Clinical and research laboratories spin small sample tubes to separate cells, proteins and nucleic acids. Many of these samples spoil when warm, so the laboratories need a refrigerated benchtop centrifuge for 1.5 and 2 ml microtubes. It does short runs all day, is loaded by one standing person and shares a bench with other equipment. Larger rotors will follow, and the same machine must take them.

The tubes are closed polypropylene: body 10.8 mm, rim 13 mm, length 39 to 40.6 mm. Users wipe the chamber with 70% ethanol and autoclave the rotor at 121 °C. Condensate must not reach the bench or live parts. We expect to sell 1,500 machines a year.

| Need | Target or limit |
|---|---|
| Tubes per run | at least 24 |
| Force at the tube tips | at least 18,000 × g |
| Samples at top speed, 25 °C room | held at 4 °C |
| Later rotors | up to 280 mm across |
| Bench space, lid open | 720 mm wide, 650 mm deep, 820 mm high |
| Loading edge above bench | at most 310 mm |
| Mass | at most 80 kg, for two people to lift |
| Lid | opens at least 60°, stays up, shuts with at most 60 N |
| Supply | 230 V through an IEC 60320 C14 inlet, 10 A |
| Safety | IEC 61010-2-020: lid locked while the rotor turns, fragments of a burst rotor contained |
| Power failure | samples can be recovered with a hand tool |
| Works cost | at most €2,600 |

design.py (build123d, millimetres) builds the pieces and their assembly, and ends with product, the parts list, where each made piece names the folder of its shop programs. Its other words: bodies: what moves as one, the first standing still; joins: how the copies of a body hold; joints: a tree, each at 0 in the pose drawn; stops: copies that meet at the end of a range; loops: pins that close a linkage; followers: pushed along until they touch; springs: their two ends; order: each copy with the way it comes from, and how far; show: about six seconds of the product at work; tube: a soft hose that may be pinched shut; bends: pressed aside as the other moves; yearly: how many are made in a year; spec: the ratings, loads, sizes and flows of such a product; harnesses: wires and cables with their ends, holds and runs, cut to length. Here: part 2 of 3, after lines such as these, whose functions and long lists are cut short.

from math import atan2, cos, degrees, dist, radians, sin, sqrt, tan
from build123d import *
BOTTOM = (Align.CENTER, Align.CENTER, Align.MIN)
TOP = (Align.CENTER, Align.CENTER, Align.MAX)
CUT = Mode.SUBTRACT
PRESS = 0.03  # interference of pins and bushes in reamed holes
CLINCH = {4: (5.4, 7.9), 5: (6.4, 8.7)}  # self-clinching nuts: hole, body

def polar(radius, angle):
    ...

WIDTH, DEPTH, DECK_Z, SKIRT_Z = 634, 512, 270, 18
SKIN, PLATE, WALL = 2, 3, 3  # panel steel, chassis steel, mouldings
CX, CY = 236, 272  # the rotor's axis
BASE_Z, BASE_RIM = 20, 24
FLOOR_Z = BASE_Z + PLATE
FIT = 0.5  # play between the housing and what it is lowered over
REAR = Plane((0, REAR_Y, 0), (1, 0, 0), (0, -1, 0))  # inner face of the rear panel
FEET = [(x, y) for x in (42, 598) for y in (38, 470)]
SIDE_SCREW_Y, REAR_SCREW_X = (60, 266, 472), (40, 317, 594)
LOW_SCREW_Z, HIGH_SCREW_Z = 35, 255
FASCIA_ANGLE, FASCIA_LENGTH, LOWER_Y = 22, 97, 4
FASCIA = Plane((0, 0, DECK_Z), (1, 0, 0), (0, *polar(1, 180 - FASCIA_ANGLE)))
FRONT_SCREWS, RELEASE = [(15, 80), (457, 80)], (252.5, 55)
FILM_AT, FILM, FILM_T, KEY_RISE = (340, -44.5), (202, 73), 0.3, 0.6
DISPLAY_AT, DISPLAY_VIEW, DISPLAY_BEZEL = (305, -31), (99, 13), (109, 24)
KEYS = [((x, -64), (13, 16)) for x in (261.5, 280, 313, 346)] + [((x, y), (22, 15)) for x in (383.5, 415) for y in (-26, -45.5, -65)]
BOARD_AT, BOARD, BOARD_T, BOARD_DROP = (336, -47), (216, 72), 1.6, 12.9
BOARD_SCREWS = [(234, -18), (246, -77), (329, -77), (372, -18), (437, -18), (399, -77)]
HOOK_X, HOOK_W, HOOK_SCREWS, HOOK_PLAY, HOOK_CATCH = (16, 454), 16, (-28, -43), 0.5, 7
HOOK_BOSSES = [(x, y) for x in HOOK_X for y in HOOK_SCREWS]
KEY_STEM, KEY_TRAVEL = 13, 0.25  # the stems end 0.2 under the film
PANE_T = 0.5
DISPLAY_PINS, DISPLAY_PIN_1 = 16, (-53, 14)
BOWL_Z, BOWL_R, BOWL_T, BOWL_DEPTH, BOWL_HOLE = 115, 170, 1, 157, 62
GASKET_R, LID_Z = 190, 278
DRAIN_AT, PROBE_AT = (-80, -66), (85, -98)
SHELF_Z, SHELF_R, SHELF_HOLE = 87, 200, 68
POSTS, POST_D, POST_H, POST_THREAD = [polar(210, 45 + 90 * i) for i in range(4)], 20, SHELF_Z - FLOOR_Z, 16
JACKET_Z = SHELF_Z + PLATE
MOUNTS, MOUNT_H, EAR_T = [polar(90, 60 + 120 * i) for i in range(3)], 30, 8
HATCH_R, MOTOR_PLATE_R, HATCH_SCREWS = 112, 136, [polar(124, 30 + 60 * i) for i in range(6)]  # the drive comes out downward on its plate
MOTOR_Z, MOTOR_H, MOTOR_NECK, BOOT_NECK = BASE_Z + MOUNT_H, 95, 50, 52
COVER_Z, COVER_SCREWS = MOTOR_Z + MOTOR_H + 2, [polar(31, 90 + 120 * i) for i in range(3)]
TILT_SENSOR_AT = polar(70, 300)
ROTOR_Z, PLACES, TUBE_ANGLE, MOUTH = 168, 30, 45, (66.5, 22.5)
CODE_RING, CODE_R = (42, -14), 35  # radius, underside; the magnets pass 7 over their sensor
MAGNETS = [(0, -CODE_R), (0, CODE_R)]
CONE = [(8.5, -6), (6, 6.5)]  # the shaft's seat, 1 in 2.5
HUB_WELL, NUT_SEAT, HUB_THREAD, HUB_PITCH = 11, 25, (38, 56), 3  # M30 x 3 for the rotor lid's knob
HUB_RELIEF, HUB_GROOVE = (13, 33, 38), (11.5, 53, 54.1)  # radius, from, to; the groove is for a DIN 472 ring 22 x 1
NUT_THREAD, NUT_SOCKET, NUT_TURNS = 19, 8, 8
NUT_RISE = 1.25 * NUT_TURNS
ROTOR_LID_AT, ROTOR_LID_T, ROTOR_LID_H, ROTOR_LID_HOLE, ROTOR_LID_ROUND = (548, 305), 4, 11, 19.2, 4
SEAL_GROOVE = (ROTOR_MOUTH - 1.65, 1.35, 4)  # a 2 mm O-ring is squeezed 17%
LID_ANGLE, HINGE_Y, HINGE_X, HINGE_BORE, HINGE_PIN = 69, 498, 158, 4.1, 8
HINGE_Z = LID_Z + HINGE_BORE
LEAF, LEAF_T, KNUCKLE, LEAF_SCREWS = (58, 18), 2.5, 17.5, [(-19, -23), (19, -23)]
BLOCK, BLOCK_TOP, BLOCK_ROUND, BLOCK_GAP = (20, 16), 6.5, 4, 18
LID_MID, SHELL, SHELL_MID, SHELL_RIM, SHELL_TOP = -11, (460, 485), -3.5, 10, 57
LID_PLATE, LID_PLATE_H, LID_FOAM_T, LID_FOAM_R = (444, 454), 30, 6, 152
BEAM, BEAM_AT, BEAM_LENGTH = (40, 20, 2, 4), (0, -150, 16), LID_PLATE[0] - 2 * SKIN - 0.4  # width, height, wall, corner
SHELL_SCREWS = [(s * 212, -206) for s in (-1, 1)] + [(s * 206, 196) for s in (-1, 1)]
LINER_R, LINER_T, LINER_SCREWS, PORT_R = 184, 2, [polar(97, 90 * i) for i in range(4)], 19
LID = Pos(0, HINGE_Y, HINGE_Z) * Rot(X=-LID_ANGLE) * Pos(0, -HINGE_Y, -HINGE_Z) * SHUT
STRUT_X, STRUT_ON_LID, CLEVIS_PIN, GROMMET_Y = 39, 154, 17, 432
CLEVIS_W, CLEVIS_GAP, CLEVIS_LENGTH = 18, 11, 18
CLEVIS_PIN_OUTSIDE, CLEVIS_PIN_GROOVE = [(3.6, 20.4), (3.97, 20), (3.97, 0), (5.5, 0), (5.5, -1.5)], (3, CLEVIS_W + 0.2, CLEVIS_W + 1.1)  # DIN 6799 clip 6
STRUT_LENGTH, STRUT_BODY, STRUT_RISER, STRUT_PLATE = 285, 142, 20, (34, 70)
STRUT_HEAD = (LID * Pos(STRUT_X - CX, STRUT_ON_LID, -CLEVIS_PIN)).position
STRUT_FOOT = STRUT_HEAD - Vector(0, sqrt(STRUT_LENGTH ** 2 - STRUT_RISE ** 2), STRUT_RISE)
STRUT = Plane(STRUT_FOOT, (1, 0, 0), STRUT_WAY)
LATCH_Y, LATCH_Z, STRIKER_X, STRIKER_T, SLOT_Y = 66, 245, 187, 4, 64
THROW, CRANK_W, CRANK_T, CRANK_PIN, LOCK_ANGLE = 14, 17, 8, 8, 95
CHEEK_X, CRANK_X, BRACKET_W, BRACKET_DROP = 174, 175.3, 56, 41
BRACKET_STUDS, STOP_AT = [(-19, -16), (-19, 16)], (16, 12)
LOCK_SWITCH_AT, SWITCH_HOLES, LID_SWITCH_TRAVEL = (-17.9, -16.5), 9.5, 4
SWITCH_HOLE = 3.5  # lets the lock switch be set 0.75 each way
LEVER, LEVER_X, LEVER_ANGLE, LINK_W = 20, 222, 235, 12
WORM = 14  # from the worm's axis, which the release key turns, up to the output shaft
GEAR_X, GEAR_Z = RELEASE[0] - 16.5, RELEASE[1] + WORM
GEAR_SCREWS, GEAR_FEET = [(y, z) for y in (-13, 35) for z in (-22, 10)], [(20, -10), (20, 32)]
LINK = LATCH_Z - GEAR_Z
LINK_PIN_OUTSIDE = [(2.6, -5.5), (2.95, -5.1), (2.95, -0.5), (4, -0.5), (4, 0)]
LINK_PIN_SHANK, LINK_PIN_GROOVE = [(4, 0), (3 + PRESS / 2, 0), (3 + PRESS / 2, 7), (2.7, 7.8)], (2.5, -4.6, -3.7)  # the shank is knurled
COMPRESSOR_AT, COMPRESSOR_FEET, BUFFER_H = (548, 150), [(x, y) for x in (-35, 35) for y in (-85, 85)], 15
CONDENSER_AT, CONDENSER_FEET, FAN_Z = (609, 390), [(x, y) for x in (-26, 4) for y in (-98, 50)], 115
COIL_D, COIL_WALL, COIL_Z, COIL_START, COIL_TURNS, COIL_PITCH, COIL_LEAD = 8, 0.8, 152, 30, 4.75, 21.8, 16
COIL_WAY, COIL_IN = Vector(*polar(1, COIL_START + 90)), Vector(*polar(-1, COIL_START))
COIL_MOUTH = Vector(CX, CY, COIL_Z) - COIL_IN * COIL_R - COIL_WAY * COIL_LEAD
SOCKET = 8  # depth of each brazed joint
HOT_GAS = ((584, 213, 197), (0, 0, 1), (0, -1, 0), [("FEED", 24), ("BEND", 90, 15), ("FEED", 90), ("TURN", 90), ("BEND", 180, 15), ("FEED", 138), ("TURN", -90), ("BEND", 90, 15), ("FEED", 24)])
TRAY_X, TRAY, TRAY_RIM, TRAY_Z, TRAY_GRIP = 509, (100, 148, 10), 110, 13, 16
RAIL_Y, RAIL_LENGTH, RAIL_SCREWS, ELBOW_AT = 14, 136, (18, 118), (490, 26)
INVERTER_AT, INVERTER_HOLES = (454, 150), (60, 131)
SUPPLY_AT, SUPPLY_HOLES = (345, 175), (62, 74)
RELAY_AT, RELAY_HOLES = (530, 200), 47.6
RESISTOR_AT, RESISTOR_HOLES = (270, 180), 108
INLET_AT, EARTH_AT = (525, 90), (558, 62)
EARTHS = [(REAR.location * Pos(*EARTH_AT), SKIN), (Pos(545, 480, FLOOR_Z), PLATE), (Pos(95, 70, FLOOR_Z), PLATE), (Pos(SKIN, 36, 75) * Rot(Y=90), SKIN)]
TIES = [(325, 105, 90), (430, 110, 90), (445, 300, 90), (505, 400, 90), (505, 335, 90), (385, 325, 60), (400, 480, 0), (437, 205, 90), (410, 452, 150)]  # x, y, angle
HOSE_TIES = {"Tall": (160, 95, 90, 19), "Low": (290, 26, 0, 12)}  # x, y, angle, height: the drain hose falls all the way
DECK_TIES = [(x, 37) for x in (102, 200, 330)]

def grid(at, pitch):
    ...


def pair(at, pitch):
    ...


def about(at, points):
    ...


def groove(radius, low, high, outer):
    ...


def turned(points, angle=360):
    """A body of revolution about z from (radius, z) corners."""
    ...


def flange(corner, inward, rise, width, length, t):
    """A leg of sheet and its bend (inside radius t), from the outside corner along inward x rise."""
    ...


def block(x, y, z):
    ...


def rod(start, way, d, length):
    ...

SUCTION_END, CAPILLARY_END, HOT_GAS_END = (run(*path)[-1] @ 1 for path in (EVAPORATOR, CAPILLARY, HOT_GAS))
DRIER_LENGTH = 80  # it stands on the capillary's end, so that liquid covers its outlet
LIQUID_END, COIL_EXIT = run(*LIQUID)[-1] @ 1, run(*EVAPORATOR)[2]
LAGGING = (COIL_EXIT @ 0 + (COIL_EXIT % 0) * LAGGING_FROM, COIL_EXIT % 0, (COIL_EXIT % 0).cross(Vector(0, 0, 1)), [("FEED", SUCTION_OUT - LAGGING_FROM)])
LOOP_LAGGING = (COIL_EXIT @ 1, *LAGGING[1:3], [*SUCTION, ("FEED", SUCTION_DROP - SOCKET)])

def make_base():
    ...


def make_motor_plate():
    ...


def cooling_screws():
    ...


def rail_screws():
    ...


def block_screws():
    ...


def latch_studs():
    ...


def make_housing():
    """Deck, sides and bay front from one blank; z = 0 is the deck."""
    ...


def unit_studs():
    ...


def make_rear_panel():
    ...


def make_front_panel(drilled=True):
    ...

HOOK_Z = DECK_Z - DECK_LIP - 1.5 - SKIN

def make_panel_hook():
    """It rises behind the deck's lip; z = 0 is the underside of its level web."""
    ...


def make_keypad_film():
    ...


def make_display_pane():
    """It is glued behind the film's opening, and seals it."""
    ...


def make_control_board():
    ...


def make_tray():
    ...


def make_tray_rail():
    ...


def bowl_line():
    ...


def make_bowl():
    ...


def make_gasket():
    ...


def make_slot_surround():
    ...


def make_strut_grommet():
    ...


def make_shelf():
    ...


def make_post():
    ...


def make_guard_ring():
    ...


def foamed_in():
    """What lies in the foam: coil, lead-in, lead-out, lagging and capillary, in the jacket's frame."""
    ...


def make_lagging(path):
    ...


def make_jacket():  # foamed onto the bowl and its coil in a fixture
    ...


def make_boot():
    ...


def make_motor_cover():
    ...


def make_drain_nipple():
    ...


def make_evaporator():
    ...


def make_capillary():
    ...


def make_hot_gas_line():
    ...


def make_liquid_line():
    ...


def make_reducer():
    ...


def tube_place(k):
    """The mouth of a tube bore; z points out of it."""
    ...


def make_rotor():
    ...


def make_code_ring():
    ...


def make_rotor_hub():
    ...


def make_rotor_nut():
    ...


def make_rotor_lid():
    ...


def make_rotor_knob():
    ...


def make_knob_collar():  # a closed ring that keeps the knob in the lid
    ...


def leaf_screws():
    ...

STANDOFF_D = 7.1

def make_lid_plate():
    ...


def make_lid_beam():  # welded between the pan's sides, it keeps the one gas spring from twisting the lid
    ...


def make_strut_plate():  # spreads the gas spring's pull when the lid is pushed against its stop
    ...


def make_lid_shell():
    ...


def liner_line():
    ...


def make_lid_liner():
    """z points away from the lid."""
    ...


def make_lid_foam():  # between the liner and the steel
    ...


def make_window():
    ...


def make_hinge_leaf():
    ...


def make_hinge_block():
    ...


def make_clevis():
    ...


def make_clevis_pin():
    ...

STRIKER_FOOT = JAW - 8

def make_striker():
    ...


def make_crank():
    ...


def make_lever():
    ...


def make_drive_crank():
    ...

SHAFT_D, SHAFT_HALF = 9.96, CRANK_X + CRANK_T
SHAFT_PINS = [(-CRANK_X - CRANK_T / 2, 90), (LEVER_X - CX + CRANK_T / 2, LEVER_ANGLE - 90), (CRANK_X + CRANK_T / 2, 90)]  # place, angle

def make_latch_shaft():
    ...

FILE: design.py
def make_link():
    with BuildPart() as link:
        with BuildSketch():
            SlotCenterPoint((0, LINK / 2), (0, 0), LINK_W)
            with Locations((0, 0), (0, LINK)):
                Circle(3.05, mode=CUT)
        extrude(amount=PLATE)
    return link.part


def make_link_pin():
    with BuildPart() as pin:
        add(turned([(0, LINK_PIN_OUTSIDE[0][1]), *LINK_PIN_OUTSIDE, *LINK_PIN_SHANK[1:], (0, LINK_PIN_SHANK[-1][1])]))
        add(turned(groove(*LINK_PIN_GROOVE, 4)), mode=CUT)
    return pin.part


def make_latch_bracket():
    """The origin is on the shaft, in the cheek's outer face; x points outboard."""
    top, half = DECK_Z - SKIN - LATCH_Z, BRACKET_W / 2
    with BuildPart() as bracket:
        add(block((-PLATE, 0), (-half, half), (2 * PLATE - BRACKET_DROP, top - 2 * PLATE)))
        add(flange((0, -half, top), (0, 0, -1), (-1, 0, 0), BRACKET_W, 28, PLATE))
        add(flange((-PLATE, -half, -BRACKET_DROP), (0, 0, 1), (1, 0, 0), BRACKET_W, 30, PLATE))
        for d, (y, z) in [(12, (0, 0)), (4.1, STOP_AT)] + [(SWITCH_HOLE, p) for p in pair(LOCK_SWITCH_AT, SWITCH_HOLES)]:
            add(rod((0, y, z), (-1, 0, 0), d, PLATE), mode=CUT)
        with Locations(*[(*p, top) for p in BRACKET_STUDS]):
            Hole(2.25, PLATE)
        add(rod((STRIKER_X - CHEEK_X, 0, -BRACKET_DROP), (0, 0, 1), 10.2, PLATE), mode=CUT)
    return bracket.part


def make_gear_bracket():
    up = GEAR_Z - FLOOR_Z
    with BuildPart() as bracket:
        add(block((2 * PLATE, 30), (-22, 44), (0, PLATE)))
        add(flange((0, 44, 0), (1, 0, 0), (0, 0, 1), 66, up + 16, PLATE))
        for d, (y, z) in [(14, (0, 0))] + [(4.5, p) for p in GEAR_SCREWS]:
            add(rod((0, y, up + z), (1, 0, 0), d, PLATE), mode=CUT)
        with Locations(*GEAR_FEET):
            Hole(CLINCH[5][0] / 2)
    return bracket.part


BOWL_LINE, LINER_LINE, FOAMED_IN = bowl_line(), liner_line(), foamed_in()

# ---- Bought parts

HEADS = {"ISO7380": {3: (5.7, 1.65, 2), 4: (7.6, 2.2, 2.5), 5: (9.5, 2.75, 3), 6: (10.5, 3.3, 4), 8: (14, 4.4, 5)}, "ISO4762": {4: (7, 4, 3), 8: (13, 8, 6)},
         "ISO7045": {2: (4, 1.6, 1.2)}, "TAPPING": {2.9: (5.5, 2.4, 2)}}  # across, high, key


def make_screw(standard, d, length):
    across, high, key = HEADS[standard][d]
    r, (side, crown) = across / 2, {"ISO7380": (0.3, 0.45), "ISO4762": (0.9, 0.9)}.get(standard, (0.5, 0.6))
    with BuildPart() as screw:
        add(turned([(0, -length), (d / 2 - 0.3, -length), (d / 2, 0.3 - length), (d / 2, 0), (r, 0), (r, side * high), (crown * r, high), (0, high)]))
        with BuildSketch(Plane.XY.offset(high)):
            RegularPolygon(key / 2, 6, major_radius=False)
        extrude(amount=-0.55 * high, mode=CUT)
    return screw.part


def make_nut(d, flats, high, collar=0):
    with BuildPart() as nut:
        with BuildSketch():
            RegularPolygon(flats / 2, 6, major_radius=False)
            Circle(d / 2, mode=CUT)
        extrude(amount=high)
        if collar:  # holds the nylon ring
            add(turned(groove(d / 2, high, high + collar, 0.47 * flats)))
    return nut.part


def make_pin(d, length):
    with BuildPart() as pin:
        Cylinder(d / 2, length, align=BOTTOM)
        chamfer(pin.edges().filter_by(GeomType.CIRCLE), d / 10)
    return pin.part


def make_set_screw():
    return turned([(0, -5), (1.5, -5), (2, -4.5), (2, 0), (1.1, 0), (1.1, -2), (0, -2)])


def make_clip(bore, outside, t, gap):
    with BuildPart() as clip:
        add(turned(groove(bore / 2, 0, t, outside / 2)))
        add(block((0, outside), (-gap / 2, gap / 2), (0, t)), mode=CUT)
    return clip.part


def make_nut_ring():
    with BuildPart() as ring:
        add(make_clip(18, 2 * HUB_GROOVE[0], 1, 5.1))
        with Locations((8.1, -4.5), (8.1, 4.5)):  # lugs for the pliers
            Cylinder(2, 1, align=BOTTOM)
            Hole(1)
    return ring.part


def make_boot_clamp():
    with BuildPart() as clamp:
        add(turned(groove(BOOT_NECK - 0.3, 0, 7, BOOT_NECK + 0.4)))
        add(block((BOOT_NECK, BOOT_NECK + 4), (-4, 4), (0, 7)))  # the pinched ear
    return clamp.part


def make_clinch_nut(m):
    shank, body = (d / 2 for d in CLINCH[m])
    return turned([(m / 2, -0.9), (shank, -0.9), (shank, 0), (body, 0), (body, 2), (m / 2, 2)])


def make_bush():
    return turned([(5.03, 1), (9, 1), (9, 0), (6 + PRESS / 2, 0), (6 + PRESS / 2, -6), (5.03, -6)])


def make_foot():
    return turned([(0, -BASE_Z), (16.8, -BASE_Z), (20, 0), (4, 0), (4, 23), (0, 23)])


def make_mount(d, high, m, stud, tapped):
    return turned([(0, -stud), (m / 2, -stud), (m / 2, 0), (d / 2, 0), (d / 2, high), (m / 2, high), (m / 2, high - tapped), (0, high - tapped)])


def make_tie_mount(high=5):
    with BuildPart() as mount:
        Box(19, 19, 1.5, align=BOTTOM)
        Box(9, 9, high, align=BOTTOM)
        add(block((-2.5, 2.5), (-5, 5), (high - 3.5, high - 1.5)), mode=CUT)
    return mount.part


def make_motor():
    with BuildPart() as motor:
        add(turned(groove(8.55, 0, MOTOR_H, MOTOR_NECK)))
        with PolarLocations(0, 24, 7.5):  # cooling ribs
            add(block((MOTOR_NECK - 1, 59.5), (-1, 1), (0, 48)))
        add(turned([(0, -17), (60, -17), (60, EAR_T), (58.5, EAR_T), (58.5, -15.5), (0, -15.5)]))  # fan cowl
        with BuildSketch(Plane.XY.offset(-17)):
            with GridLocations(1, 8, 1, 9):
                Rectangle(70, 6)
        extrude(amount=1.5, mode=CUT)
        add(block((-5, 5), (-CODE_R - 2.5, 4 - CODE_R), (MOTOR_H, MOTOR_H + 1.8)))  # rotor-code sensor
        with BuildSketch():
            for x, y in MOUNTS:
                SlotCenterPoint((0.75 * x, 0.75 * y), (x, y), 30)
            with Locations(*MOUNTS):
                Circle(4.4, mode=CUT)
        extrude(amount=EAR_T)
        add(block((46, 72), (-18, 18), (5, 29)))  # power socket
        add(block((-30, -10), (-66, -45), (7, 23)))  # sensor socket
        with Locations(*[(*p, MOTOR_H) for p in COVER_SCREWS]):
            Hole(2, 10)
        with Locations((*TILT_SENSOR_AT, EAR_T)):
            Hole(1.5, EAR_T)
    return motor.part


def make_motor_shaft():
    pilot, tip, foot = CONE[1][0] - 0.03, NUT_SEAT + NUT_RISE, MOTOR_Z - 13 - ROTOR_Z
    with BuildPart() as shaft:
        add(turned([(0, foot), (CONE[0][0], foot), *CONE, (pilot, CONE[1][1]), (pilot, NUT_SEAT - 2), (4, NUT_SEAT - 2), (4, tip), (0, tip)]))
        with PolarLocations(0, 7):  # the motor's own fan
            add(block((0, 30), (-0.75, 0.75), (foot, foot + 10)))
    return shaft.part


def make_tilt_sensor():
    with BuildPart() as sensor:
        with Locations((0, 4)):
            Box(12, 20, 6, align=BOTTOM)
        Hole(1.7)
    return sensor.part


def make_probe():
    return turned([(0, -12), (4, -12), (4, 1.2), (6.4, 1.2), (6.4, 0), (8, 0), (7, 6), (2.5, 7), (2.5, 12), (0, 12)])


def make_elbow():
    with BuildPart() as elbow:
        Box(10, 10, 14, align=BOTTOM)
        Cylinder(3, 7, align=TOP)
        add(rod((0, 0, 9), (-1, 0, 0), 6.8, 18))
        add([rod((0, 0, 9), (-1, 0, 0), 4, 18), rod((0, 0, 11), (0, 0, -1), 3.6, 18)], mode=CUT)
    return elbow.part


def stub(mouth, d, length):
    """An upright tube end with a socket for a pipe of diameter d that ends at mouth."""
    top = mouth + Vector(0, 0, SOCKET)
    return rod(top, (0, 0, -1), d + 2, length) - rod(top, (0, 0, -1), d + 0.1, SOCKET)


def make_compressor():
    origin = Vector(*COMPRESSOR_AT, FLOOR_Z)
    with BuildPart() as compressor:
        with BuildSketch(Plane.XY.offset(BUFFER_H + 1)):
            SlotOverall(195, 150, rotation=90)
        extrude(amount=154)
        fillet(compressor.edges().filter_by(Plane.XY), 42)
        add(block((-47, 47), (-97, 97), (BUFFER_H, BUFFER_H + 3)))
        with Locations(*[(*p, BUFFER_H) for p in COMPRESSOR_FEET]):
            Cylinder(6, 9, align=BOTTOM)
            Cylinder(3, 12, align=BOTTOM, mode=CUT)
        add(block((-60, -10), (70, 108), (45, 100)))  # starter and terminal box
        add([stub(SUCTION_END - origin, COIL_D, 26), rod(SUCTION_END - origin - Vector(0, 0, 12), (0, 1, 0), 9, 30), stub(Vector(HOT_GAS[0]) - origin, 6, 70)])
        add(rod((0, -50, 150), (0, 0, 1), 6, 60))  # the circuit is evacuated and charged through this tube, which is then pinched shut
    return compressor.part


def make_condenser():
    origin = Vector(*CONDENSER_AT, FLOOR_Z)
    with BuildPart() as condenser:
        add(block((-37, 17), (-110, 110), (0, 226)))
        add(block((-35, -17), (-108, 108), (24, 222)), mode=CUT)  # plenum
        add(block((-37, 17), (62, 110), (0, 22)), mode=CUT)  # the frame's foot ends short of the cabinet's
        with Locations((0, 0, 123)):
            with GridLocations(1, 8, 1, 27):
                Box(36, 6, 198, mode=CUT)  # fins
        add(rod((-37, -15, FAN_Z), (-1, 0, 0), 172, 38))
        add(rod((-35, -15, FAN_Z), (-1, 0, 0), 164, 40), mode=CUT)
        add([block((-38, -35), (-100, 70), (FAN_Z - 4, FAN_Z + 4)), rod((-35, -15, FAN_Z), (-1, 0, 0), 20, 30)])  # fan strut and motor
        add(rod((-75, -15, FAN_Z), (-1, 0, 0), 172, 1.5))  # finger guard
        with BuildSketch(Plane.YZ.offset(-75)):
            with Locations((-15, FAN_Z)):
                with GridLocations(85, 10, 2, 16):
                    Rectangle(82, 8)
                Circle(82, mode=Mode.INTERSECT)
        extrude(amount=-1.5, mode=CUT)
        for mouth in (HOT_GAS_END - origin, LIQUID_END - origin):
            knee = mouth + Vector(0, 0, SOCKET - 25)
            way = Vector(0, -110, knee.Z) - knee
            add([stub(mouth, 6, 30), rod(knee, way, 6, way.length + 1)])
        with Locations(*CONDENSER_FEET):
            Cylinder(3, 10, align=BOTTOM, mode=CUT)
    return condenser.part


def make_fan():
    with BuildPart() as fan:
        add(turned([(10.1, 0), (28, 0), (28, 32), (0, 32), (0, 25), (10.1, 25)]))
        with PolarLocations(51, 5):
            with Locations((0, 0, 16)):
                Box(54, 38, 1.5, rotation=(35, 0, 0))
    return fan.part


def make_drier():
    """The origin is where the capillary ends."""
    top = DRIER_LENGTH - SOCKET
    return turned([(0, 0), (1.05, 0), (1.05, -SOCKET), (2.5, -SOCKET), (2.5, 2), (9.5, 10), (9.5, top - 18), (4, top - 10), (4, top), (3.05, top), (3.05, top - SOCKET), (0, top - SOCKET)])


def make_inverter():
    with BuildPart() as inverter:
        Box(72, 143, 3, align=BOTTOM)
        Box(72, 119, 138, align=BOTTOM)
        with GridLocations(*INVERTER_HOLES, 2, 2):
            Hole(2.5)
    return inverter.part


def make_supply():
    with BuildPart() as supply:
        Box(82, 99, 30, align=BOTTOM)
        add(block((-41, 41), (-49.5, -32.5), (16, 30)), mode=CUT)
        with GridLocations(*SUPPLY_HOLES, 2, 2):
            Cylinder(1.5, 3, align=BOTTOM, mode=CUT)
    return supply.part


def flanged_box(width, length, high, holes):
    with BuildPart() as unit:
        Box(width, length, 3, align=BOTTOM)
        Box(width, holes - 10, high, align=BOTTOM)
        with GridLocations(1, holes, 1, 2):
            Hole(2.25)
    return unit.part


def make_relay():
    return flanged_box(45, 60, 23, RELAY_HOLES)


def make_resistor():
    return flanged_box(40, 120, 20, RESISTOR_HOLES)


def make_inlet():
    with BuildPart() as inlet:
        Box(31, 51.5, 3, align=BOTTOM)
        with BuildSketch():
            RectangleRounded(27.1, 47.1, 2.3)
        extrude(amount=-24)
        with Locations((0, 0, -SKIN - 0.1)):
            Box(28.7, 8, 3, align=TOP)  # snaps
        with BuildSketch(Plane.XY.offset(3)):
            with Locations((0, -13.5)):
                Polygon((-12.3, -8.3), (12.3, -8.3), (12.3, 3.3), (7.3, 8.3), (-7.3, 8.3), (-12.3, 3.3), align=None)  # IEC 60320 C14
        extrude(amount=-16.5, mode=CUT)
        for x, y, length in ((-7, -15.5, 12), (7, -15.5, 12), (0, -11.5, 15)):  # the earth pin leads by 3
            add(block((x - 1, x + 1), (y - 2, y + 2), (-13.5, length - 13.5)))
        with Locations((0, 14, 3)):
            Box(19.2, 13, 18, mode=CUT)
        with Locations((0, 0.3, 3)):
            Box(24, 8, 1)  # fuse drawer
    return inlet.part


def make_rocker():
    with BuildPart() as rocker:
        with BuildSketch(Plane.XZ):
            Polygon((-8.8, 3.2), (0, 1.8), (8.8, 3.2), (8.2, -3), (-8.2, -3), align=None)
        extrude(amount=6.45, both=True)
    return rocker.part


def make_display():
    """z = 0 is the control board's face."""
    with BuildPart() as display:
        add(block((-61, 61), (-16.5, 16.5), (2.6, 4.2)))
        with Locations((0, 0, 4.2)):
            Box(*DISPLAY_BEZEL, BOARD_DROP - FILM_T - PANE_T - 4.2, align=BOTTOM)
        x, y = DISPLAY_PIN_1
        add(block((x - 1.27, x + 2.54 * DISPLAY_PINS - 1.27), (y - 1.27, y + 1.27), (0, 2.6)))  # pin header
        add(block((-50, 50), (-15, -12), (0, 2.6)))  # rest
    return display.part


def make_key_switch():
    with BuildPart() as switch:
        Box(6, 6, 3.6, align=BOTTOM)
        add(rod((0, 0, 2), (0, 0, 1), 3.6, 2), mode=CUT)
    return switch.part


def make_key_stem():
    return turned([(0, 2 + KEY_TRAVEL), (1.75, 2 + KEY_TRAVEL), (1.5, KEY_STEM), (0, KEY_STEM)])


def make_gear_motor():
    """z runs along the output shaft, into the gearbox; the motor lies at +x."""
    with BuildPart() as gear:
        add(block((-18, 40), (-28, 16), (0, 33)))
        add([rod((40, -WORM, 16.5), (1, 0, 0), 31.5, 52), rod((-18, -WORM, 16.5), (-1, 0, 0), 12, 34), rod((0, 0, 0), (0, 0, -1), 13, 1)])
        with BuildSketch(Plane.YZ.offset(-52)):  # hex socket on the worm of the last stage, 30 to 1: eight turns release the lid without power
            with Locations((-WORM, 16.5)):
                RegularPolygon(2.5, 6, major_radius=False)
        extrude(amount=10, mode=CUT)
        add(rod((0, 0, -1), (0, 0, 1), 8.1, 25), mode=CUT)
        with Locations(*GEAR_SCREWS):
            Cylinder(2, 6, align=BOTTOM, mode=CUT)
    return gear.part


def make_gear_shaft():
    with BuildPart() as shaft:
        add(rod((0, 0, -15), (0, 0, 1), 8, 39))
        add(block((-4, 4), (3, 4), (-15, -3)), mode=CUT)
    return shaft.part


def make_lid_switch():
    return turned([(0, -20), (8, -20), (8, 0), (5, 0), (5, 12), (2.55, 12), (2.55, -4), (0, -4)])


def make_lid_plunger():
    tip = BRACKET_DROP + STRIKER_FOOT + LID_SWITCH_TRAVEL
    return turned([(0, 2), (2.5, 2), (2.5, tip - 1), (1.5, tip), (0, tip)])


def make_lock_switch():
    with BuildPart() as switch:
        add(block((-2.9, 7.3), (-9.9, 9.9), (0, 6.4)))
        for y in (-8, -0.8, 8):
            add(block((-9.3, -2.9), (y - 0.25, y + 0.25), (1.6, 4.8)))
        add(rod((7.3, 2.5, 3.2), (-1, 0, 0), 2.1, 2.2), mode=CUT)
        with GridLocations(1, SWITCH_HOLES, 1, 2):
            Hole(1.175)
    return switch.part


def make_lock_plunger():
    with BuildPart() as plunger:
        add(rod((6.1, 2.5, 3.2), (1, 0, 0), 2, 2.8))
    return plunger.part


def strut_eye(z, way):
    with BuildPart() as eye:
        add([rod((-5, 0, z), (1, 0, 0), 16, 10), block((-5, 5), (-5, 5), sorted((z, z + 20 * way)))])
        add(rod((-5, 0, z), (1, 0, 0), 8.1, 10), mode=CUT)
    return eye.part


STRUT_GLAND = STRUT_LENGTH - 20 - STRUT_BODY


def make_strut_tube():
    top = STRUT_LENGTH - 20
    with BuildPart() as tube:
        add(turned([(4.1, STRUT_GLAND), (9, STRUT_GLAND), (9, top - 2), (7, top), (0, top), (0, top - 6), (7.6, top - 6), (7.6, STRUT_GLAND + 15), (4.1, STRUT_GLAND + 15)]))
        add(strut_eye(STRUT_LENGTH, -1))
    return tube.part


def make_strut_rod():
    piston = STRUT_GLAND + 15
    with BuildPart() as piston_rod:
        add(turned([(0, 20), (4, 20), (4, piston), (7.5, piston), (7.5, piston + 10), (0, piston + 10)]))
        add(strut_eye(0, 1))
    return piston_rod.part


def make_tube():
    """A 1.5 ml microtube with its cap shut; z = 0 is under its rim."""
    with BuildPart() as tube:
        add(turned([(0, -37.8), (1.8, -37.3), (5.4, -20), (5.4, 0), (6.5, 0), (6.5, 2.6), (0, 2.6)]))
        add([block((0, 9.5), (-2.5, 2.5), (0, 2.6)), block((-8.5, 0), (-3, 3), (1.4, 2.6))])  # hinge and thumb tab
    return tube.part


if __name__ == "__main__":
    def down(*at):
        """A screw that goes in from above."""
        return Pos(*at)

    def up(*at):
        return Pos(*at) * Rot(X=180)

    def across(x, y, z, angle=0):
        """A latch part on a shaft along x."""
        return Plane((x, y, z), (0, 1, 0), (1, 0, 0)).location * Rot(Z=angle)

    axis, rotor, rear = Pos(CX, CY), Pos(CX, CY, ROTOR_Z), REAR.location
    outside, lever_end = rear * Pos(Z=-SKIN), polar(LEVER, LEVER_ANGLE)
    board = FASCIA.location * Pos(Z=-BOARD_DROP - BOARD_T)
    brackets = [Pos(CX + s * CHEEK_X, LATCH_Y, LATCH_Z) * Rot(Z=90 - 90 * s) for s in (-1, 1)]
    switches = [b * Pos(STRIKER_X - CHEEK_X, 0, -BRACKET_DROP) for b in brackets]
    lock_switch = across(CX + CHEEK_X, LATCH_Y, LATCH_Z) * Pos(*LOCK_SWITCH_AT)
    lever_pins = [across(LEVER_X, LATCH_Y + lever_end[0], z + lever_end[1]) for z in (GEAR_Z, LATCH_Z)]
    rotor_lid = Pos(*ROTOR_LID_AT, DECK_Z)
    inlet = outside * Pos(*INLET_AT) * Rot(Y=180)
    tilt_sensor = axis * Pos(*TILT_SENSOR_AT, MOTOR_Z + EAR_T) * Rot(Z=300)
    fan = Pos(CONDENSER_AT[0] - 40, CONDENSER_AT[1] - 15, FLOOR_Z + FAN_Z) * Rot(Y=-90)
    m4x8, m4x10, m5x8, m6x10 = (make_screw("ISO7380", *size) for size in ((4, 8), (4, 10), (5, 8), (6, 10)))
    lock_m4, lock_m8, clinch_m4, clinch_m5, stud = make_nut(4, 7, 3.2, 1.8), make_nut(8, 13, 6.8, 2.4), make_clinch_nut(4), make_clinch_nut(5), make_pin(4, 12)
    tapping, clevis_pins = make_screw("TAPPING", 2.9, 9.5), [Pos(p) * Pos(-CLEVIS_W / 2) * Rot(Y=90) for p in (STRUT_FOOT, STRUT_HEAD)]
    m8x16, window, clevis, surround = make_screw("ISO4762", 8, 16), make_window(), make_clevis(), make_slot_surround()
    hose_mounts = [Pos(x, y, FLOOR_Z) * Rot(Z=a) * make_tie_mount(high) for x, y, a, high in HOSE_TIES.values()]
    key_switch, key_stem = make_key_switch(), make_key_stem()
    assembly = Compound(children=[
        Pos(Z=BASE_Z) * make_base(),  # Base-1
        *[Pos(x, y, LOW_SCREW_Z) * Rot(Y=a) * Pos(Z=SKIN + FIT + PLATE) * clinch_m4 for x, a in ((0, 90), (WIDTH, -90)) for y in SIDE_SCREW_Y],  # Base nut
        *[rear * Pos(x, LOW_SCREW_Z, PLATE) * clinch_m4 for x in REAR_SCREW_X],  # Base nut
        *[Pos(x, LOWER_Y + WALL + PLATE, z) * Rot(X=-90) * clinch_m4 for x, z in FRONT_SCREWS],  # Base nut
        *[Pos(*p, BASE_Z) * make_foot() for p in FEET],  # Foot
        *[Pos(*p, FLOOR_Z) * lock_m8 for p in FEET],  # Foot nut
        *[Pos(TRAY_X + s * (TRAY_RIM / 2 + 4), RAIL_Y + RAIL_LENGTH / 2, BASE_Z) * Rot(Z=90 - 90 * s) * make_tray_rail() for s in (-1, 1)],  # Tray rail
        *[down(*p, FLOOR_Z) * m4x10 for p in rail_screws()],  # Rail screw
        Pos(TRAY_X, 0, TRAY_Z) * make_tray(),  # Tray-1
        Pos(*ELBOW_AT, FLOOR_Z) * make_elbow(),  # Drain elbow-1
        up(*ELBOW_AT, BASE_Z) * make_nut(6, 10, 3),  # Elbow nut-1
        *[Pos(x, y, FLOOR_Z) * Rot(Z=a) * make_tie_mount() for x, y, a in TIES],  # Tie mount
        *[up(*p, DECK_Z - SKIN) * make_tie_mount() for p in DECK_TIES],  # Deck tie mount
        hose_mounts[0],  # Tall hose mount-1
        hose_mounts[1],  # Low hose mount-1
        axis * Pos(Z=BASE_Z - PLATE) * make_motor_plate(),  # Motor plate-1
        *[axis * Pos(*p, FLOOR_Z) * clinch_m5 for p in HATCH_SCREWS],  # Hatch nut
        *[axis * up(*p, BASE_Z - PLATE) * make_screw("ISO7380", 5, 10) for p in HATCH_SCREWS],  # Hatch screw
        *[axis * up(*p, MOTOR_Z) * make_mount(30, MOUNT_H, 8, 20, 8) for p in MOUNTS],  # Motor mount
        *[axis * up(*p, BASE_Z - PLATE) * make_screw("ISO7380", 8, 10) for p in MOUNTS],  # Mount screw
        axis * Pos(Z=MOTOR_Z) * make_motor(),  # Motor-1
        rotor * make_motor_shaft(),  # Motor shaft-1
        *[axis * Pos(*p, MOTOR_Z + EAR_T) * lock_m8 for p in MOUNTS],  # Motor nut
        tilt_sensor * make_tilt_sensor(),  # Imbalance sensor-1
        tilt_sensor * down(0, 0, 6) * make_screw("ISO7380", 3, 12),  # Sensor screw-1
        *[axis * Pos(*p, FLOOR_Z) * make_post() for p in POSTS],  # Post
        *[axis * up(*p, BASE_Z) * m8x16 for p in POSTS],  # Post screw
        *[axis * down(*p, JACKET_Z) * m8x16 for p in POSTS],  # Shelf screw
        axis * Pos(Z=SHELF_Z) * make_shelf(),  # Shelf-1
        axis * Pos(Z=JACKET_Z) * make_guard_ring(),  # Guard ring-1
        axis * Pos(Z=BOWL_Z) * make_jacket(),  # Foam jacket-1
        axis * Pos(Z=BOWL_Z) * make_bowl(),  # Bowl-1
        axis * Pos(*DRAIN_AT, BOWL_Z) * make_drain_nipple(),  # Drain nipple-1
        axis * Pos(*PROBE_AT, BOWL_Z) * make_probe(),  # Temperature probe-1
        axis * Pos(*PROBE_AT, BOWL_Z + 0.6) * Torus(5.25, 0.75),  # Probe seal-1
        axis * up(*PROBE_AT, BOWL_Z - BOWL_T) * make_nut(8, 13, 4),  # Probe nut-1
        axis * Pos(Z=BOWL_Z) * make_boot(),  # Boot-1
        axis * Pos(Z=BOWL_Z + 17) * make_boot_clamp(),  # Boot clamp-1
        axis * Pos(Z=COVER_Z) * make_motor_cover(),  # Motor cover-1
        *[axis * down(*p, COVER_Z + WALL) * make_screw("ISO7380", 4, 12) for p in COVER_SCREWS],  # Cover screw
        Pos() * make_evaporator(),  # Evaporator-1
        Pos() * make_lagging(LAGGING),  # Lagging-1
        Pos() * make_lagging(LOOP_LAGGING),  # Loop lagging-1
        Plane(COIL_MOUTH, z_dir=COIL_WAY).location * make_reducer(),  # Reducer-1
        Pos() * make_capillary(),  # Capillary-1
        Pos() * make_hot_gas_line(),  # Hot gas line-1
        Pos() * make_liquid_line(),  # Liquid line-1
        Pos(CAPILLARY_END) * make_drier(),  # Drier-1
        *[up(*p, FLOOR_Z + BUFFER_H) * make_mount(20, BUFFER_H, 6, 10, 8) for p in about(COMPRESSOR_AT, COMPRESSOR_FEET)],  # Compressor mount
        Pos(*COMPRESSOR_AT, FLOOR_Z) * make_compressor(),  # Compressor-1
        Pos(*CONDENSER_AT, FLOOR_Z) * make_condenser(),  # Condenser-1
        fan * make_fan(),  # Condenser fan-1
        *[up(*p, BASE_Z) * m6x10 for p in cooling_screws()],  # Cooling screw
        rear * make_rear_panel(),  # Rear panel-1
        rear * Pos(*INVERTER_AT) * make_inverter(),  # Inverter-1
        rear * Pos(*SUPPLY_AT) * make_supply(),  # Power supply-1
        rear * Pos(*RELAY_AT) * make_relay(),  # Compressor relay-1
        rear * Pos(*RESISTOR_AT) * make_resistor(),  # Brake resistor-1
        *[outside * Pos(*p) * stud for p in unit_studs()],  # Unit stud
        *[rear * Pos(*p, 3) * lock_m4 for p in unit_studs()],  # Unit nut
        *[rear * Pos(x, HIGH_SCREW_Z) * clinch_m4 for x in REAR_SCREW_X],  # Panel nut
        *[outside * up(*p) * make_screw("ISO7380", 3, 4) for p in grid(SUPPLY_AT, SUPPLY_HOLES)],  # Supply screw
        inlet * make_inlet(),  # Mains inlet-1
        inlet * Pos(0, 14, 2) * Rot(Y=-9) * make_rocker(),  # Mains rocker-1
        *[at * Pos(Z=-t) * stud for at, t in EARTHS],  # Earth stud
        *[at * Pos(Z=z) * make_nut(4, 7, 3.2) for at, _ in EARTHS for z in (0.5, 5)],  # Earth nut
        *[at * Pos(Z=z) * turned(groove(2.15, 0, 0.5, 4)) for at, _ in EARTHS for z in (0, 4.5)],  # Earth washer
        *[outside * up(x, LOW_SCREW_Z) * m4x8 for x in REAR_SCREW_X],  # Panel screw
        Pos(Z=DECK_Z) * make_housing(),  # Housing-1
        *[outside * up(x, HIGH_SCREW_Z, -SKIN - FIT) * m4x8 for x in REAR_SCREW_X],  # Housing screw
        *[Pos(x, y, LOW_SCREW_Z) * Rot(Y=a) * m4x8 for x, a in ((0, -90), (WIDTH, 90)) for y in SIDE_SCREW_Y],  # Housing screw
        axis * Pos(Z=DECK_Z) * make_gasket(),  # Gasket-1
        *[Pos(CX + s * STRIKER_X, SLOT_Y, DECK_Z) * surround for s in (-1, 1)],  # Slot surround
        Pos(STRUT_X, GROMMET_Y, DECK_Z) * make_strut_grommet(),  # Strut grommet-1
        *[up(*p, DECK_Z) * stud for p in latch_studs()],  # Latch stud
        *[up(*p, DECK_Z - SKIN - PLATE) * lock_m4 for p in latch_studs()],  # Latch nut
        *[b * make_latch_bracket() for b in brackets],  # Latch bracket
        *[b * Rot(Y=90) * make_bush() for b in brackets],  # Latch bush
        across(CX, LATCH_Y, LATCH_Z) * make_latch_shaft(),  # Latch shaft-1
        *[across(CX + x, LATCH_Y, LATCH_Z) * make_crank() for x in (-SHAFT_HALF, CRANK_X)],  # Crank
        *[Pos(CX + s * CRANK_X, LATCH_Y + THROW, LATCH_Z) * Rot(Y=90 * s) * make_pin(CRANK_PIN, 18) for s in (-1, 1)],  # Crank pin
        across(LEVER_X, LATCH_Y, LATCH_Z, LEVER_ANGLE) * make_lever(),  # Lever-1
        *[across(CX + x, LATCH_Y, LATCH_Z, a) * Rot(Y=90) * Pos(Z=-8) * make_pin(3, 16) for x, a in SHAFT_PINS],  # Cross pin
        across(CX + CHEEK_X, LATCH_Y, LATCH_Z) * Pos(*STOP_AT) * make_screw("ISO4762", 4, 10),  # Stop screw-1
        across(CX + CHEEK_X, LATCH_Y, LATCH_Z) * up(*STOP_AT, -PLATE) * lock_m4,  # Stop nut-1
        *[s * make_lid_switch() for s in switches],  # Lid switch
        *[s * make_lid_plunger() for s in switches],  # Lid plunger
        *[s * Pos(Z=PLATE) * make_nut(10, 16, 5) for s in switches],  # Switch nut
        lock_switch * make_lock_switch(),  # Lock switch-1
        lock_switch * make_lock_plunger(),  # Lock plunger-1
        *[lock_switch * down(*p, 6.4) * make_screw("ISO7045", 2, 12) for p in pair((0, 0), SWITCH_HOLES)],  # Switch screw
        *[lock_switch * up(*p, -PLATE) * turned(groove(1.1, 0, 0.3, 2.5)) for p in pair((0, 0), SWITCH_HOLES)],  # Setting washer
        *[lock_switch * up(*p, -PLATE - 0.3) * make_nut(2, 4, 1.6) for p in pair((0, 0), SWITCH_HOLES)],  # Setting nut
        Pos(GEAR_X - PLATE, LATCH_Y, FLOOR_Z) * make_gear_bracket(),  # Gear bracket-1
        *[up(*p, BASE_Z) * m5x8 for p in about((GEAR_X - PLATE, LATCH_Y), GEAR_FEET)],  # Bracket screw
        *[Pos(*p, FLOOR_Z + PLATE) * clinch_m5 for p in about((GEAR_X - PLATE, LATCH_Y), GEAR_FEET)],  # Bracket nut
        across(GEAR_X, LATCH_Y, GEAR_Z) * make_gear_motor(),  # Gear motor-1
        across(GEAR_X, LATCH_Y, GEAR_Z, LEVER_ANGLE) * make_gear_shaft(),  # Gear shaft-1
        *[across(GEAR_X, LATCH_Y, GEAR_Z) * up(*p, -PLATE) * m4x8 for p in GEAR_SCREWS],  # Gear screw
        across(LEVER_X, LATCH_Y, GEAR_Z, LEVER_ANGLE) * make_drive_crank(),  # Drive crank-1
        across(LEVER_X, LATCH_Y, GEAR_Z, LEVER_ANGLE) * Pos(0, 8, CRANK_T / 2) * Rot(X=-90) * make_set_screw(),  # Set screw-1
        *[p * make_link_pin() for p in lever_pins],  # Link pin
        lever_pins[0] * Pos(Z=-0.6 - PLATE) * make_link(),  # Link-1
        *[p * Pos(Z=LINK_PIN_GROOVE[1] + 0.1) * Rot(Z=-90) * make_clip(5, 11, 0.7, 4.1) for p in lever_pins],  # Link clip
        FASCIA.location * make_front_panel(),  # Front panel-1
        *[Pos(x, LOWER_Y, z) * Rot(X=90) * m4x8 for x, z in FRONT_SCREWS],  # Front screw
        FASCIA.location * make_keypad_film(),  # Keypad film-1
        FASCIA.location * Pos(*DISPLAY_AT, -FILM_T - PANE_T) * make_display_pane(),  # Display pane-1
        board * make_control_board(),  # Control board-1
        board * Pos(*DISPLAY_AT, BOARD_T) * make_display(),  # Display-1
        *[board * Pos(*at, BOARD_T) * key_switch for at, _ in KEYS],  # Key switch
        *[board * Pos(*at, BOARD_T) * key_stem for at, _ in KEYS],  # Key stem
        *[board * up(*p) * tapping for p in BOARD_SCREWS],  # Board screw
        *[Pos(x, 0, HOOK_Z) * make_panel_hook() for x in HOOK_X],  # Panel hook
        *[FASCIA.location * up(*p, -BOARD_DROP - SKIN) * tapping for p in HOOK_BOSSES],  # Hook screw
        *[Pos(CX + s * HINGE_X, HINGE_Y, HINGE_Z) * Rot(Z=a) * Pos(BLOCK_GAP / 2) * make_hinge_block() for s in (-1, 1) for a in (180, 0)],  # Hinge block
        *[up(*p, DECK_Z - SKIN) * make_screw("ISO7380", 5, 10) for p in block_screws()],  # Block screw
        *[Pos(CX + s * HINGE_X - 16, HINGE_Y, HINGE_Z) * Rot(Y=90) * make_pin(HINGE_PIN, 32) for s in (-1, 1)],  # Hinge pin
        *[LID * Pos(s * HINGE_X, HINGE_Y - CY, HINGE_BORE) * make_hinge_leaf() for s in (-1, 1)],  # Hinge leaf
        *[LID * up(*p, -LEAF_T) * m5x8 for p in leaf_screws()],  # Leaf screw

        *[LID * Pos(*p, SKIN) * clinch_m5 for p in leaf_screws()],  # Leaf nut
        *[LID * up(*p, SKIN) * turned(groove(2, 0, SKIN + LID_FOAM_T, STANDOFF_D / 2)) for p in LINER_SCREWS],  # Liner standoff
        LID * Pos(*BEAM_AT) * make_lid_beam(),  # Lid beam-1
        LID * Pos(STRUT_X - CX, STRUT_ON_LID, SKIN) * make_strut_plate(),  # Strut plate-1
        LID * make_lid_plate(),  # Lid plate-1
        *[LID * across(s * STRIKER_X - STRIKER_T / 2, LATCH_Y - CY, LATCH_Z - LID_Z) * make_striker() for s in (-1, 1)],  # Striker
        LID * Pos(Z=-LID_FOAM_T) * make_lid_foam(),  # Lid foam-1
        LID * make_lid_shell(),  # Lid shell-1
        *[LID * up(*p) * m4x10 for p in SHELL_SCREWS],  # Shell screw
        *[LID * up(*p, SKIN) * turned(groove(2, -8, 0, 2.5)) for p in SHELL_SCREWS],  # Shell insert
        LID * up(0, 0, 0) * make_lid_liner(),  # Lid liner-1
        *[LID * up(*p, -LINER_T - LID_FOAM_T) * m4x8 for p in LINER_SCREWS],  # Liner screw
        LID * Pos(Z=-2) * window,  # Window-1
        LID * up(0, 0, SHELL_TOP - WALL) * window,  # Window-2
        Pos(STRUT_X, STRUT_FOOT.Y, FLOOR_Z) * turned(groove(3.2, 0, STRUT_RISER, 6)),  # Strut riser-1
        Pos(STRUT_X, STRUT_FOOT.Y, FLOOR_Z + STRUT_RISER) * clevis,  # Clevis-1
        LID * up(STRUT_X - CX, STRUT_ON_LID) * clevis,  # Clevis-2
        up(STRUT_X, STRUT_FOOT.Y, BASE_Z) * make_screw("ISO7380", 6, 30),  # Riser screw-1
        LID * down(STRUT_X - CX, STRUT_ON_LID, SKIN + PLATE) * make_screw("ISO7380", 6, 12),  # Clevis screw-1
        *[p * make_clevis_pin() for p in clevis_pins],  # Clevis pin
        *[p * Pos(Z=CLEVIS_PIN_GROOVE[1] + 0.1) * Rot(Z=90) * make_clip(6, 12, 0.7, 5.2) for p in clevis_pins],  # Clevis clip
        STRUT.location * make_strut_rod(),  # Gas spring rod-1
        STRUT.location * make_strut_tube(),  # Gas spring tube-1
        rotor * make_rotor(),  # Rotor-1
        rotor * make_rotor_hub(),  # Rotor hub-1
        rotor * make_code_ring(),  # Code ring-1
        *[rotor * Pos(*p, CODE_RING[1]) * make_pin(6, 3) for p in MAGNETS],  # Code magnet
        rotor * Pos(Z=NUT_SEAT) * make_rotor_nut(),  # Rotor nut-1
        rotor * Pos(Z=HUB_GROOVE[1]) * make_nut_ring(),  # Nut ring-1
        *[rotor * tube_place(k) * Pos(Z=0.3) * make_tube() for k in (0, PLACES // 2)],  # Microtube
        rotor_lid * make_rotor_lid(),  # Rotor lid-1
        rotor_lid * Pos(Z=(SEAL_GROOVE[1] + SEAL_GROOVE[2]) / 2) * Torus(SEAL_GROOVE[0] + 1, 1),  # Rotor seal-1
        rotor_lid * Pos(Z=ROTOR_LID_H) * make_rotor_knob(),  # Rotor knob-1
        rotor_lid * Pos(Z=ROTOR_LID_H) * make_knob_collar(),  # Knob collar-1
    ])


X, Y, Z = Vector(1, 0, 0), Vector(0, 1, 0), Vector(0, 0, 1)
LID_UP, FACE = Z.rotate(Axis.X, -LID_ANGLE), FASCIA.z_dir
WHITE, GREY, BLACK = "#e6e1d2 paint", "#e6e1d2 plastic", "#141414 anodised"


def each(name, count, first=1):
    return [f"{name}-{i}" for i in range(first, count + 1)]


def made(name, material, finish, **more):
    return {name: {"folder": name.lower().replace(" ", "_"), "material": material, "finish": finish, **more}}


def bought(name, what, material, finish, grams, *threads):
    return {name: {"bought": what, "material": material, "finish": finish, "grams": grams, "threads": list(threads)}}


def thread(male, d, pitch, at, start, end):
    return {"male": male, "d": d, "pitch": pitch, "from": [*at, start], "to": [*at, end]}


def put(copies, way, travel):
    return {"put": [copies] if isinstance(copies, str) else copies, "from": way, "travel": travel}


def first(copy):
    return {"put": [copy]}


MOTOR = "three-phase induction motor 230 V 750 W 14000 rpm, ribbed and fan-cooled, taper shaft, with winding thermistor, speed and rotor-code sensors"
CONDENSER = "finned condenser 220 x 226 with guarded all-metal 172 mm fan 230 V 30 W"
GEAR_MOTOR = "worm gear motor 24 V 10 rpm 3.5 N m with hex release socket"
GAS_SPRING = "gas spring with eyes 8/18, stroke 100, length 285, 220 N"  # fitted rod down, so that its oil slows the lid near the top
FOAM_TAPE = "self-adhesive foam insulating tape 3 x 50, two layers"
INLET = "power entry module IEC 60320 C14 with two-pole switch and fuse, 250 V 10 A, for a 2 mm panel"  # with a T 10 A fuse, 5 x 20
LID_SWITCH, LOCK_SWITCH = "plunger door switch M10, 6 mm travel, 3 A", "miniature limit microswitch with pin plunger and solder tags, gold contacts, 30 V DC 0.1 A"
KEY_SWITCH = "tactile key switch, 6 mm square, 13 mm high, 2.5 N, 12 V 50 mA"
TIE_MOUNT = "adhesive cable tie mount 19 x 19"
# Screws that have no lock nut or lock washer go into metal with thread-locking compound, which is not drawn
STANDARD = {name: standard for standard, *names in (
    ("ISO7380 M3x4", "Supply screw"), ("ISO7380 M3x12", "Sensor screw"), ("ISO7380 M4x8", "Liner screw", "Panel screw", "Housing screw", "Front screw", "Gear screw"),
    ("ISO7380 M4x10", "Rail screw", "Shell screw"), ("ISO7380 M4x12", "Cover screw"), ("ISO7380 M5x8", "Bracket screw", "Leaf screw"), ("ISO7380 M5x10", "Block screw", "Hatch screw"),
    ("ISO7380 M6x10", "Cooling screw"), ("ISO7380 M6x12", "Clevis screw"), ("ISO7380 M6x30", "Riser screw"), ("ISO7380 M8x10", "Mount screw"),
    ("ISO4762 M4x10", "Stop screw"), ("ISO4762 M8x16", "Post screw", "Shelf screw"), ("ISO7045 M2x12", "Switch screw"), ("ISO4026 M4x5", "Set screw"),
    ("TAPPING 2.9x9.5", "Board screw", "Hook screw"), ("STUD M4x12", "Earth stud", "Latch stud", "Unit stud"), ("INSERT M4x8", "Shell insert"),
    ("CLINCH M4", "Base nut", "Panel nut"), ("STANDOFF M4x8", "Liner standoff"), ("CLINCH M5", "Leaf nut", "Bracket nut", "Hatch nut"), ("ISO10511 M4", "Latch nut", "Unit nut", "Stop nut"), ("ISO7040 M8", "Foot nut", "Motor nut"),
    ("ISO4032 M2", "Setting nut"), ("ISO4032 M4", "Earth nut"), ("ISO4035 M6", "Elbow nut"), ("ISO4035 M8", "Probe nut"), ("ISO4035 M10x0.75", "Switch nut"), ("ISO7089 M2", "Setting washer"),
    ("ISO2338 8x18", "Crank pin"), ("ISO2338 8x32", "Hinge pin"), ("DIN6799 5", "Link clip"), ("DIN6799 6", "Clevis clip"), ("ORING 9x1.5", "Probe seal")) for name in names}

# The foam of jacket and lid is rigid closed-cell polyurethane, and a bought unit has the material of its main part
PIECES = {
    **made("Base", "steel DC01", "zinc steel"), **made("Housing", "steel DC01", WHITE), **made("Rear panel", "steel DC01", "zinc steel"),
    **made("Front panel", "ABS V0", GREY), **made("Keypad film", "PET", "#d9d3bd plastic"), **made("Control board", "FR4", "green"), **made("Panel hook", "steel DC01", "zinc steel"),
    **made("Tray", "PP", GREY), **made("Tray rail", "aluminium 6063-T6", "aluminium"),
    **made("Bowl", "stainless steel 304", "stainless steel"), **made("Gasket", "rubber EPDM", "black rubber"),
    **made("Slot surround", "rubber EPDM", "black rubber"), **made("Strut grommet", "rubber EPDM", "black rubber"),
    **made("Shelf", "mild steel S235", "zinc steel"), **made("Post", "mild steel S235", "zinc steel"), **made("Guard ring", "structural steel S355", "zinc steel"),
    **made("Foam jacket", "foam", "#d8c78a foam"), **made("Boot", "rubber EPDM", "grey rubber"), **made("Motor cover", "PP-GF30", "#b9bab2 plastic"),
    **made("Drain nipple", "stainless steel 304", "stainless steel"),
    **made("Evaporator", "copper", "copper"), **made("Capillary", "copper", "copper"), **made("Hot gas line", "copper", "copper"), **made("Reducer", "brass C360", "brass"),
    **made("Rotor", "aluminium 7075-T6", BLACK), **made("Rotor hub", "stainless steel 303", "stainless steel"),
    **made("Rotor nut", "stainless steel 303", "stainless steel", threads=[thread(False, 8, 1.25, (0, 0), 0, NUT_THREAD)]),
    **made("Rotor lid", "aluminium 6061-T6", BLACK), **made("Rotor knob", "aluminium 6061-T6", BLACK),
    **made("Lid plate", "steel DC01", "#cfccc0 paint"), **made("Lid shell", "ABS", GREY), **made("Lid liner", "ABS", "#d5d2c4 plastic"),
    **made("Lid foam", "foam", "#d8c78a foam"), **made("Window", "PC", "clear"), **made("Hinge leaf", "steel C45", "zinc steel"), **made("Strut plate", "steel DC01", "#cfccc0 paint"),
    **made("Hinge block", "aluminium 6061-T6", "aluminium"), **made("Clevis", "aluminium 6061-T6", "aluminium"), **made("Striker", "stainless steel 304", "stainless steel"),
    **made("Crank", "mild steel S235", "zinc steel"), **made("Lever", "mild steel S235", "zinc steel"), **made("Drive crank", "mild steel S235", "zinc steel"),
    **made("Latch shaft", "steel C45", "zinc steel"), **made("Link", "steel DC01", "zinc steel"), **made("Link pin", "stainless steel 303", "stainless steel"),
    **made("Latch bracket", "steel DC01", "zinc steel"), **made("Gear bracket", "steel DC01", "zinc steel"),
    **made("Motor plate", "steel DC01", "zinc steel"), **made("Liquid line", "copper", "copper"), **made("Display pane", "PET", "clear"), **made("Lid beam", "mild steel S235", "#cfccc0 paint"),
    **made("Code ring", "aluminium 6061-T6", BLACK), **made("Knob collar", "aluminium 6061-T6", BLACK), **made("Clevis pin", "stainless steel 303", "stainless steel"),
    **{name: {"bought": standard} for name, standard in STANDARD.items()},
    **bought("Foot", "rubber foot with stud 40 x 20, M8 x 23, 75 kg", "rubber", "black rubber", 48, thread(True, 8, 1.25, (0, 0), 0, 23)),
    **bought("Motor mount", "rubber buffer mount 30 x 30 M8, stud 20 mm and tapped hole", "rubber", "black rubber", 54, thread(True, 8, 1.25, (0, 0), 0, -20), thread(False, 8, 1.25, (0, 0), MOUNT_H, MOUNT_H - 8)),
    **bought("Compressor mount", "rubber buffer mount 20 x 15 M6, stud 10 mm and tapped hole", "rubber", "black rubber", 15, thread(True, 6, 1, (0, 0), 0, -10), thread(False, 6, 1, (0, 0), BUFFER_H, BUFFER_H - 8)),
    **bought("Tie mount", TIE_MOUNT, "PA6", "white plastic", 1), **bought("Deck tie mount", TIE_MOUNT, "PA6", "white plastic", 1),
    **bought("Tall hose mount", TIE_MOUNT + ", 19 high", "PA6", "white plastic", 2), **bought("Low hose mount", TIE_MOUNT + ", 12 high", "PA6", "white plastic", 1.5),
    **bought("Drain elbow", "elbow hose barb M6, hose 6 mm", "stainless steel 316", "stainless steel", 12, thread(True, 6, 1, (0, 0), 0, -7)),
    **bought("Motor", MOTOR, "aluminium", "aluminium", 6900, *[thread(False, 4, 0.7, p, MOTOR_H, MOTOR_H - 10) for p in COVER_SCREWS], thread(False, 3, 0.5, TILT_SENSOR_AT, EAR_T, 0)),
    **bought("Motor shaft", MOTOR, "steel", "steel", 270, thread(True, 8, 1.25, (0, 0), NUT_SEAT - 2, NUT_SEAT + NUT_RISE)),
    **bought("Imbalance sensor", "potted accelerometer 5 V with leads", "PBT", "black plastic", 5),
    **bought("Temperature probe", "NTC temperature probe 10 k, M8, with leads", "PBT", "black plastic", 6, thread(True, 8, 1.25, (0, 0), 0, -12)),
    **bought("Compressor", "hermetic compressor R134a 230 V 380 W at -10 C with starter and thermal cut-out", "mild steel S235", "black paint", 10500, *[thread(False, 6, 1, p, BUFFER_H, BUFFER_H + 9) for p in COMPRESSOR_FEET]),
    **bought("Condenser", CONDENSER, "copper", "dark grey paint", 2600, *[thread(False, 6, 1, p, 0, 10) for p in CONDENSER_FEET]),
    **bought("Condenser fan", CONDENSER, "steel DC01", "black paint", 220),
    **bought("Drier", "spun copper filter drier 15 g", "copper", "copper", 45),
    **bought("Inverter", "frequency inverter 0.75 kW, 230 V, 4.2 A, 72 x 143 x 138, with mains filter, brake chopper, thermistor input and safe torque off", "PC-ABS V0", "dark grey plastic", 1100),
    **bought("Power supply", "switch-mode power supply 230 V to 24 V 50 W, in a metal case", "aluminium", "aluminium", 230, *[thread(False, 3, 0.5, p, 0, 3) for p in grid((0, 0), SUPPLY_HOLES)]),
    **bought("Compressor relay", "zero-crossing solid state relay 230 V 25 A, input 4 to 32 V", "PBT", "white plastic", 100),
    **bought("Brake resistor", "aluminium-housed brake resistor 150 ohm 100 W with thermal cut-out", "aluminium", "aluminium", 190),
    **bought("Mains inlet", INLET, "PA6", "black plastic", 28), **bought("Mains rocker", INLET, "PC", "black plastic", 1.5),
    **bought("Display", "character LCD module 16 x 1, 122 x 33, green backlight, 5 V 0.4 W", "glass", "#7fae1e, lit", 45),
    **bought("Key switch", KEY_SWITCH, "PA6", "black plastic", 0.3), **bought("Key stem", KEY_SWITCH, "PA6", "black plastic", 0.1),
    **bought("Gear motor", GEAR_MOTOR, "zinc", "zinc", 400, *[thread(False, 4, 0.7, p, 0, 6) for p in GEAR_SCREWS]), **bought("Gear shaft", GEAR_MOTOR, "steel", "steel", 19),
    **bought("Latch bush", "flanged plain bush 10 x 12 x 7, flange 18, plastic", "acetal (POM)", "grey plastic", 0.6),
    **bought("Cross pin", "spring pin ISO 8752 3 x 16", "spring steel", "blackened steel", 0.6),
    **bought("Lid switch", LID_SWITCH, "PA6", "black plastic", 10, thread(True, 10, 0.75, (0, 0), 0, 12)), **bought("Lid plunger", LID_SWITCH, "acetal (POM)", "black plastic", 0.5),
    **bought("Lock switch", LOCK_SWITCH, "PBT", "black plastic", 1.6), **bought("Lock plunger", LOCK_SWITCH, "PBT", "red plastic", 0.02),
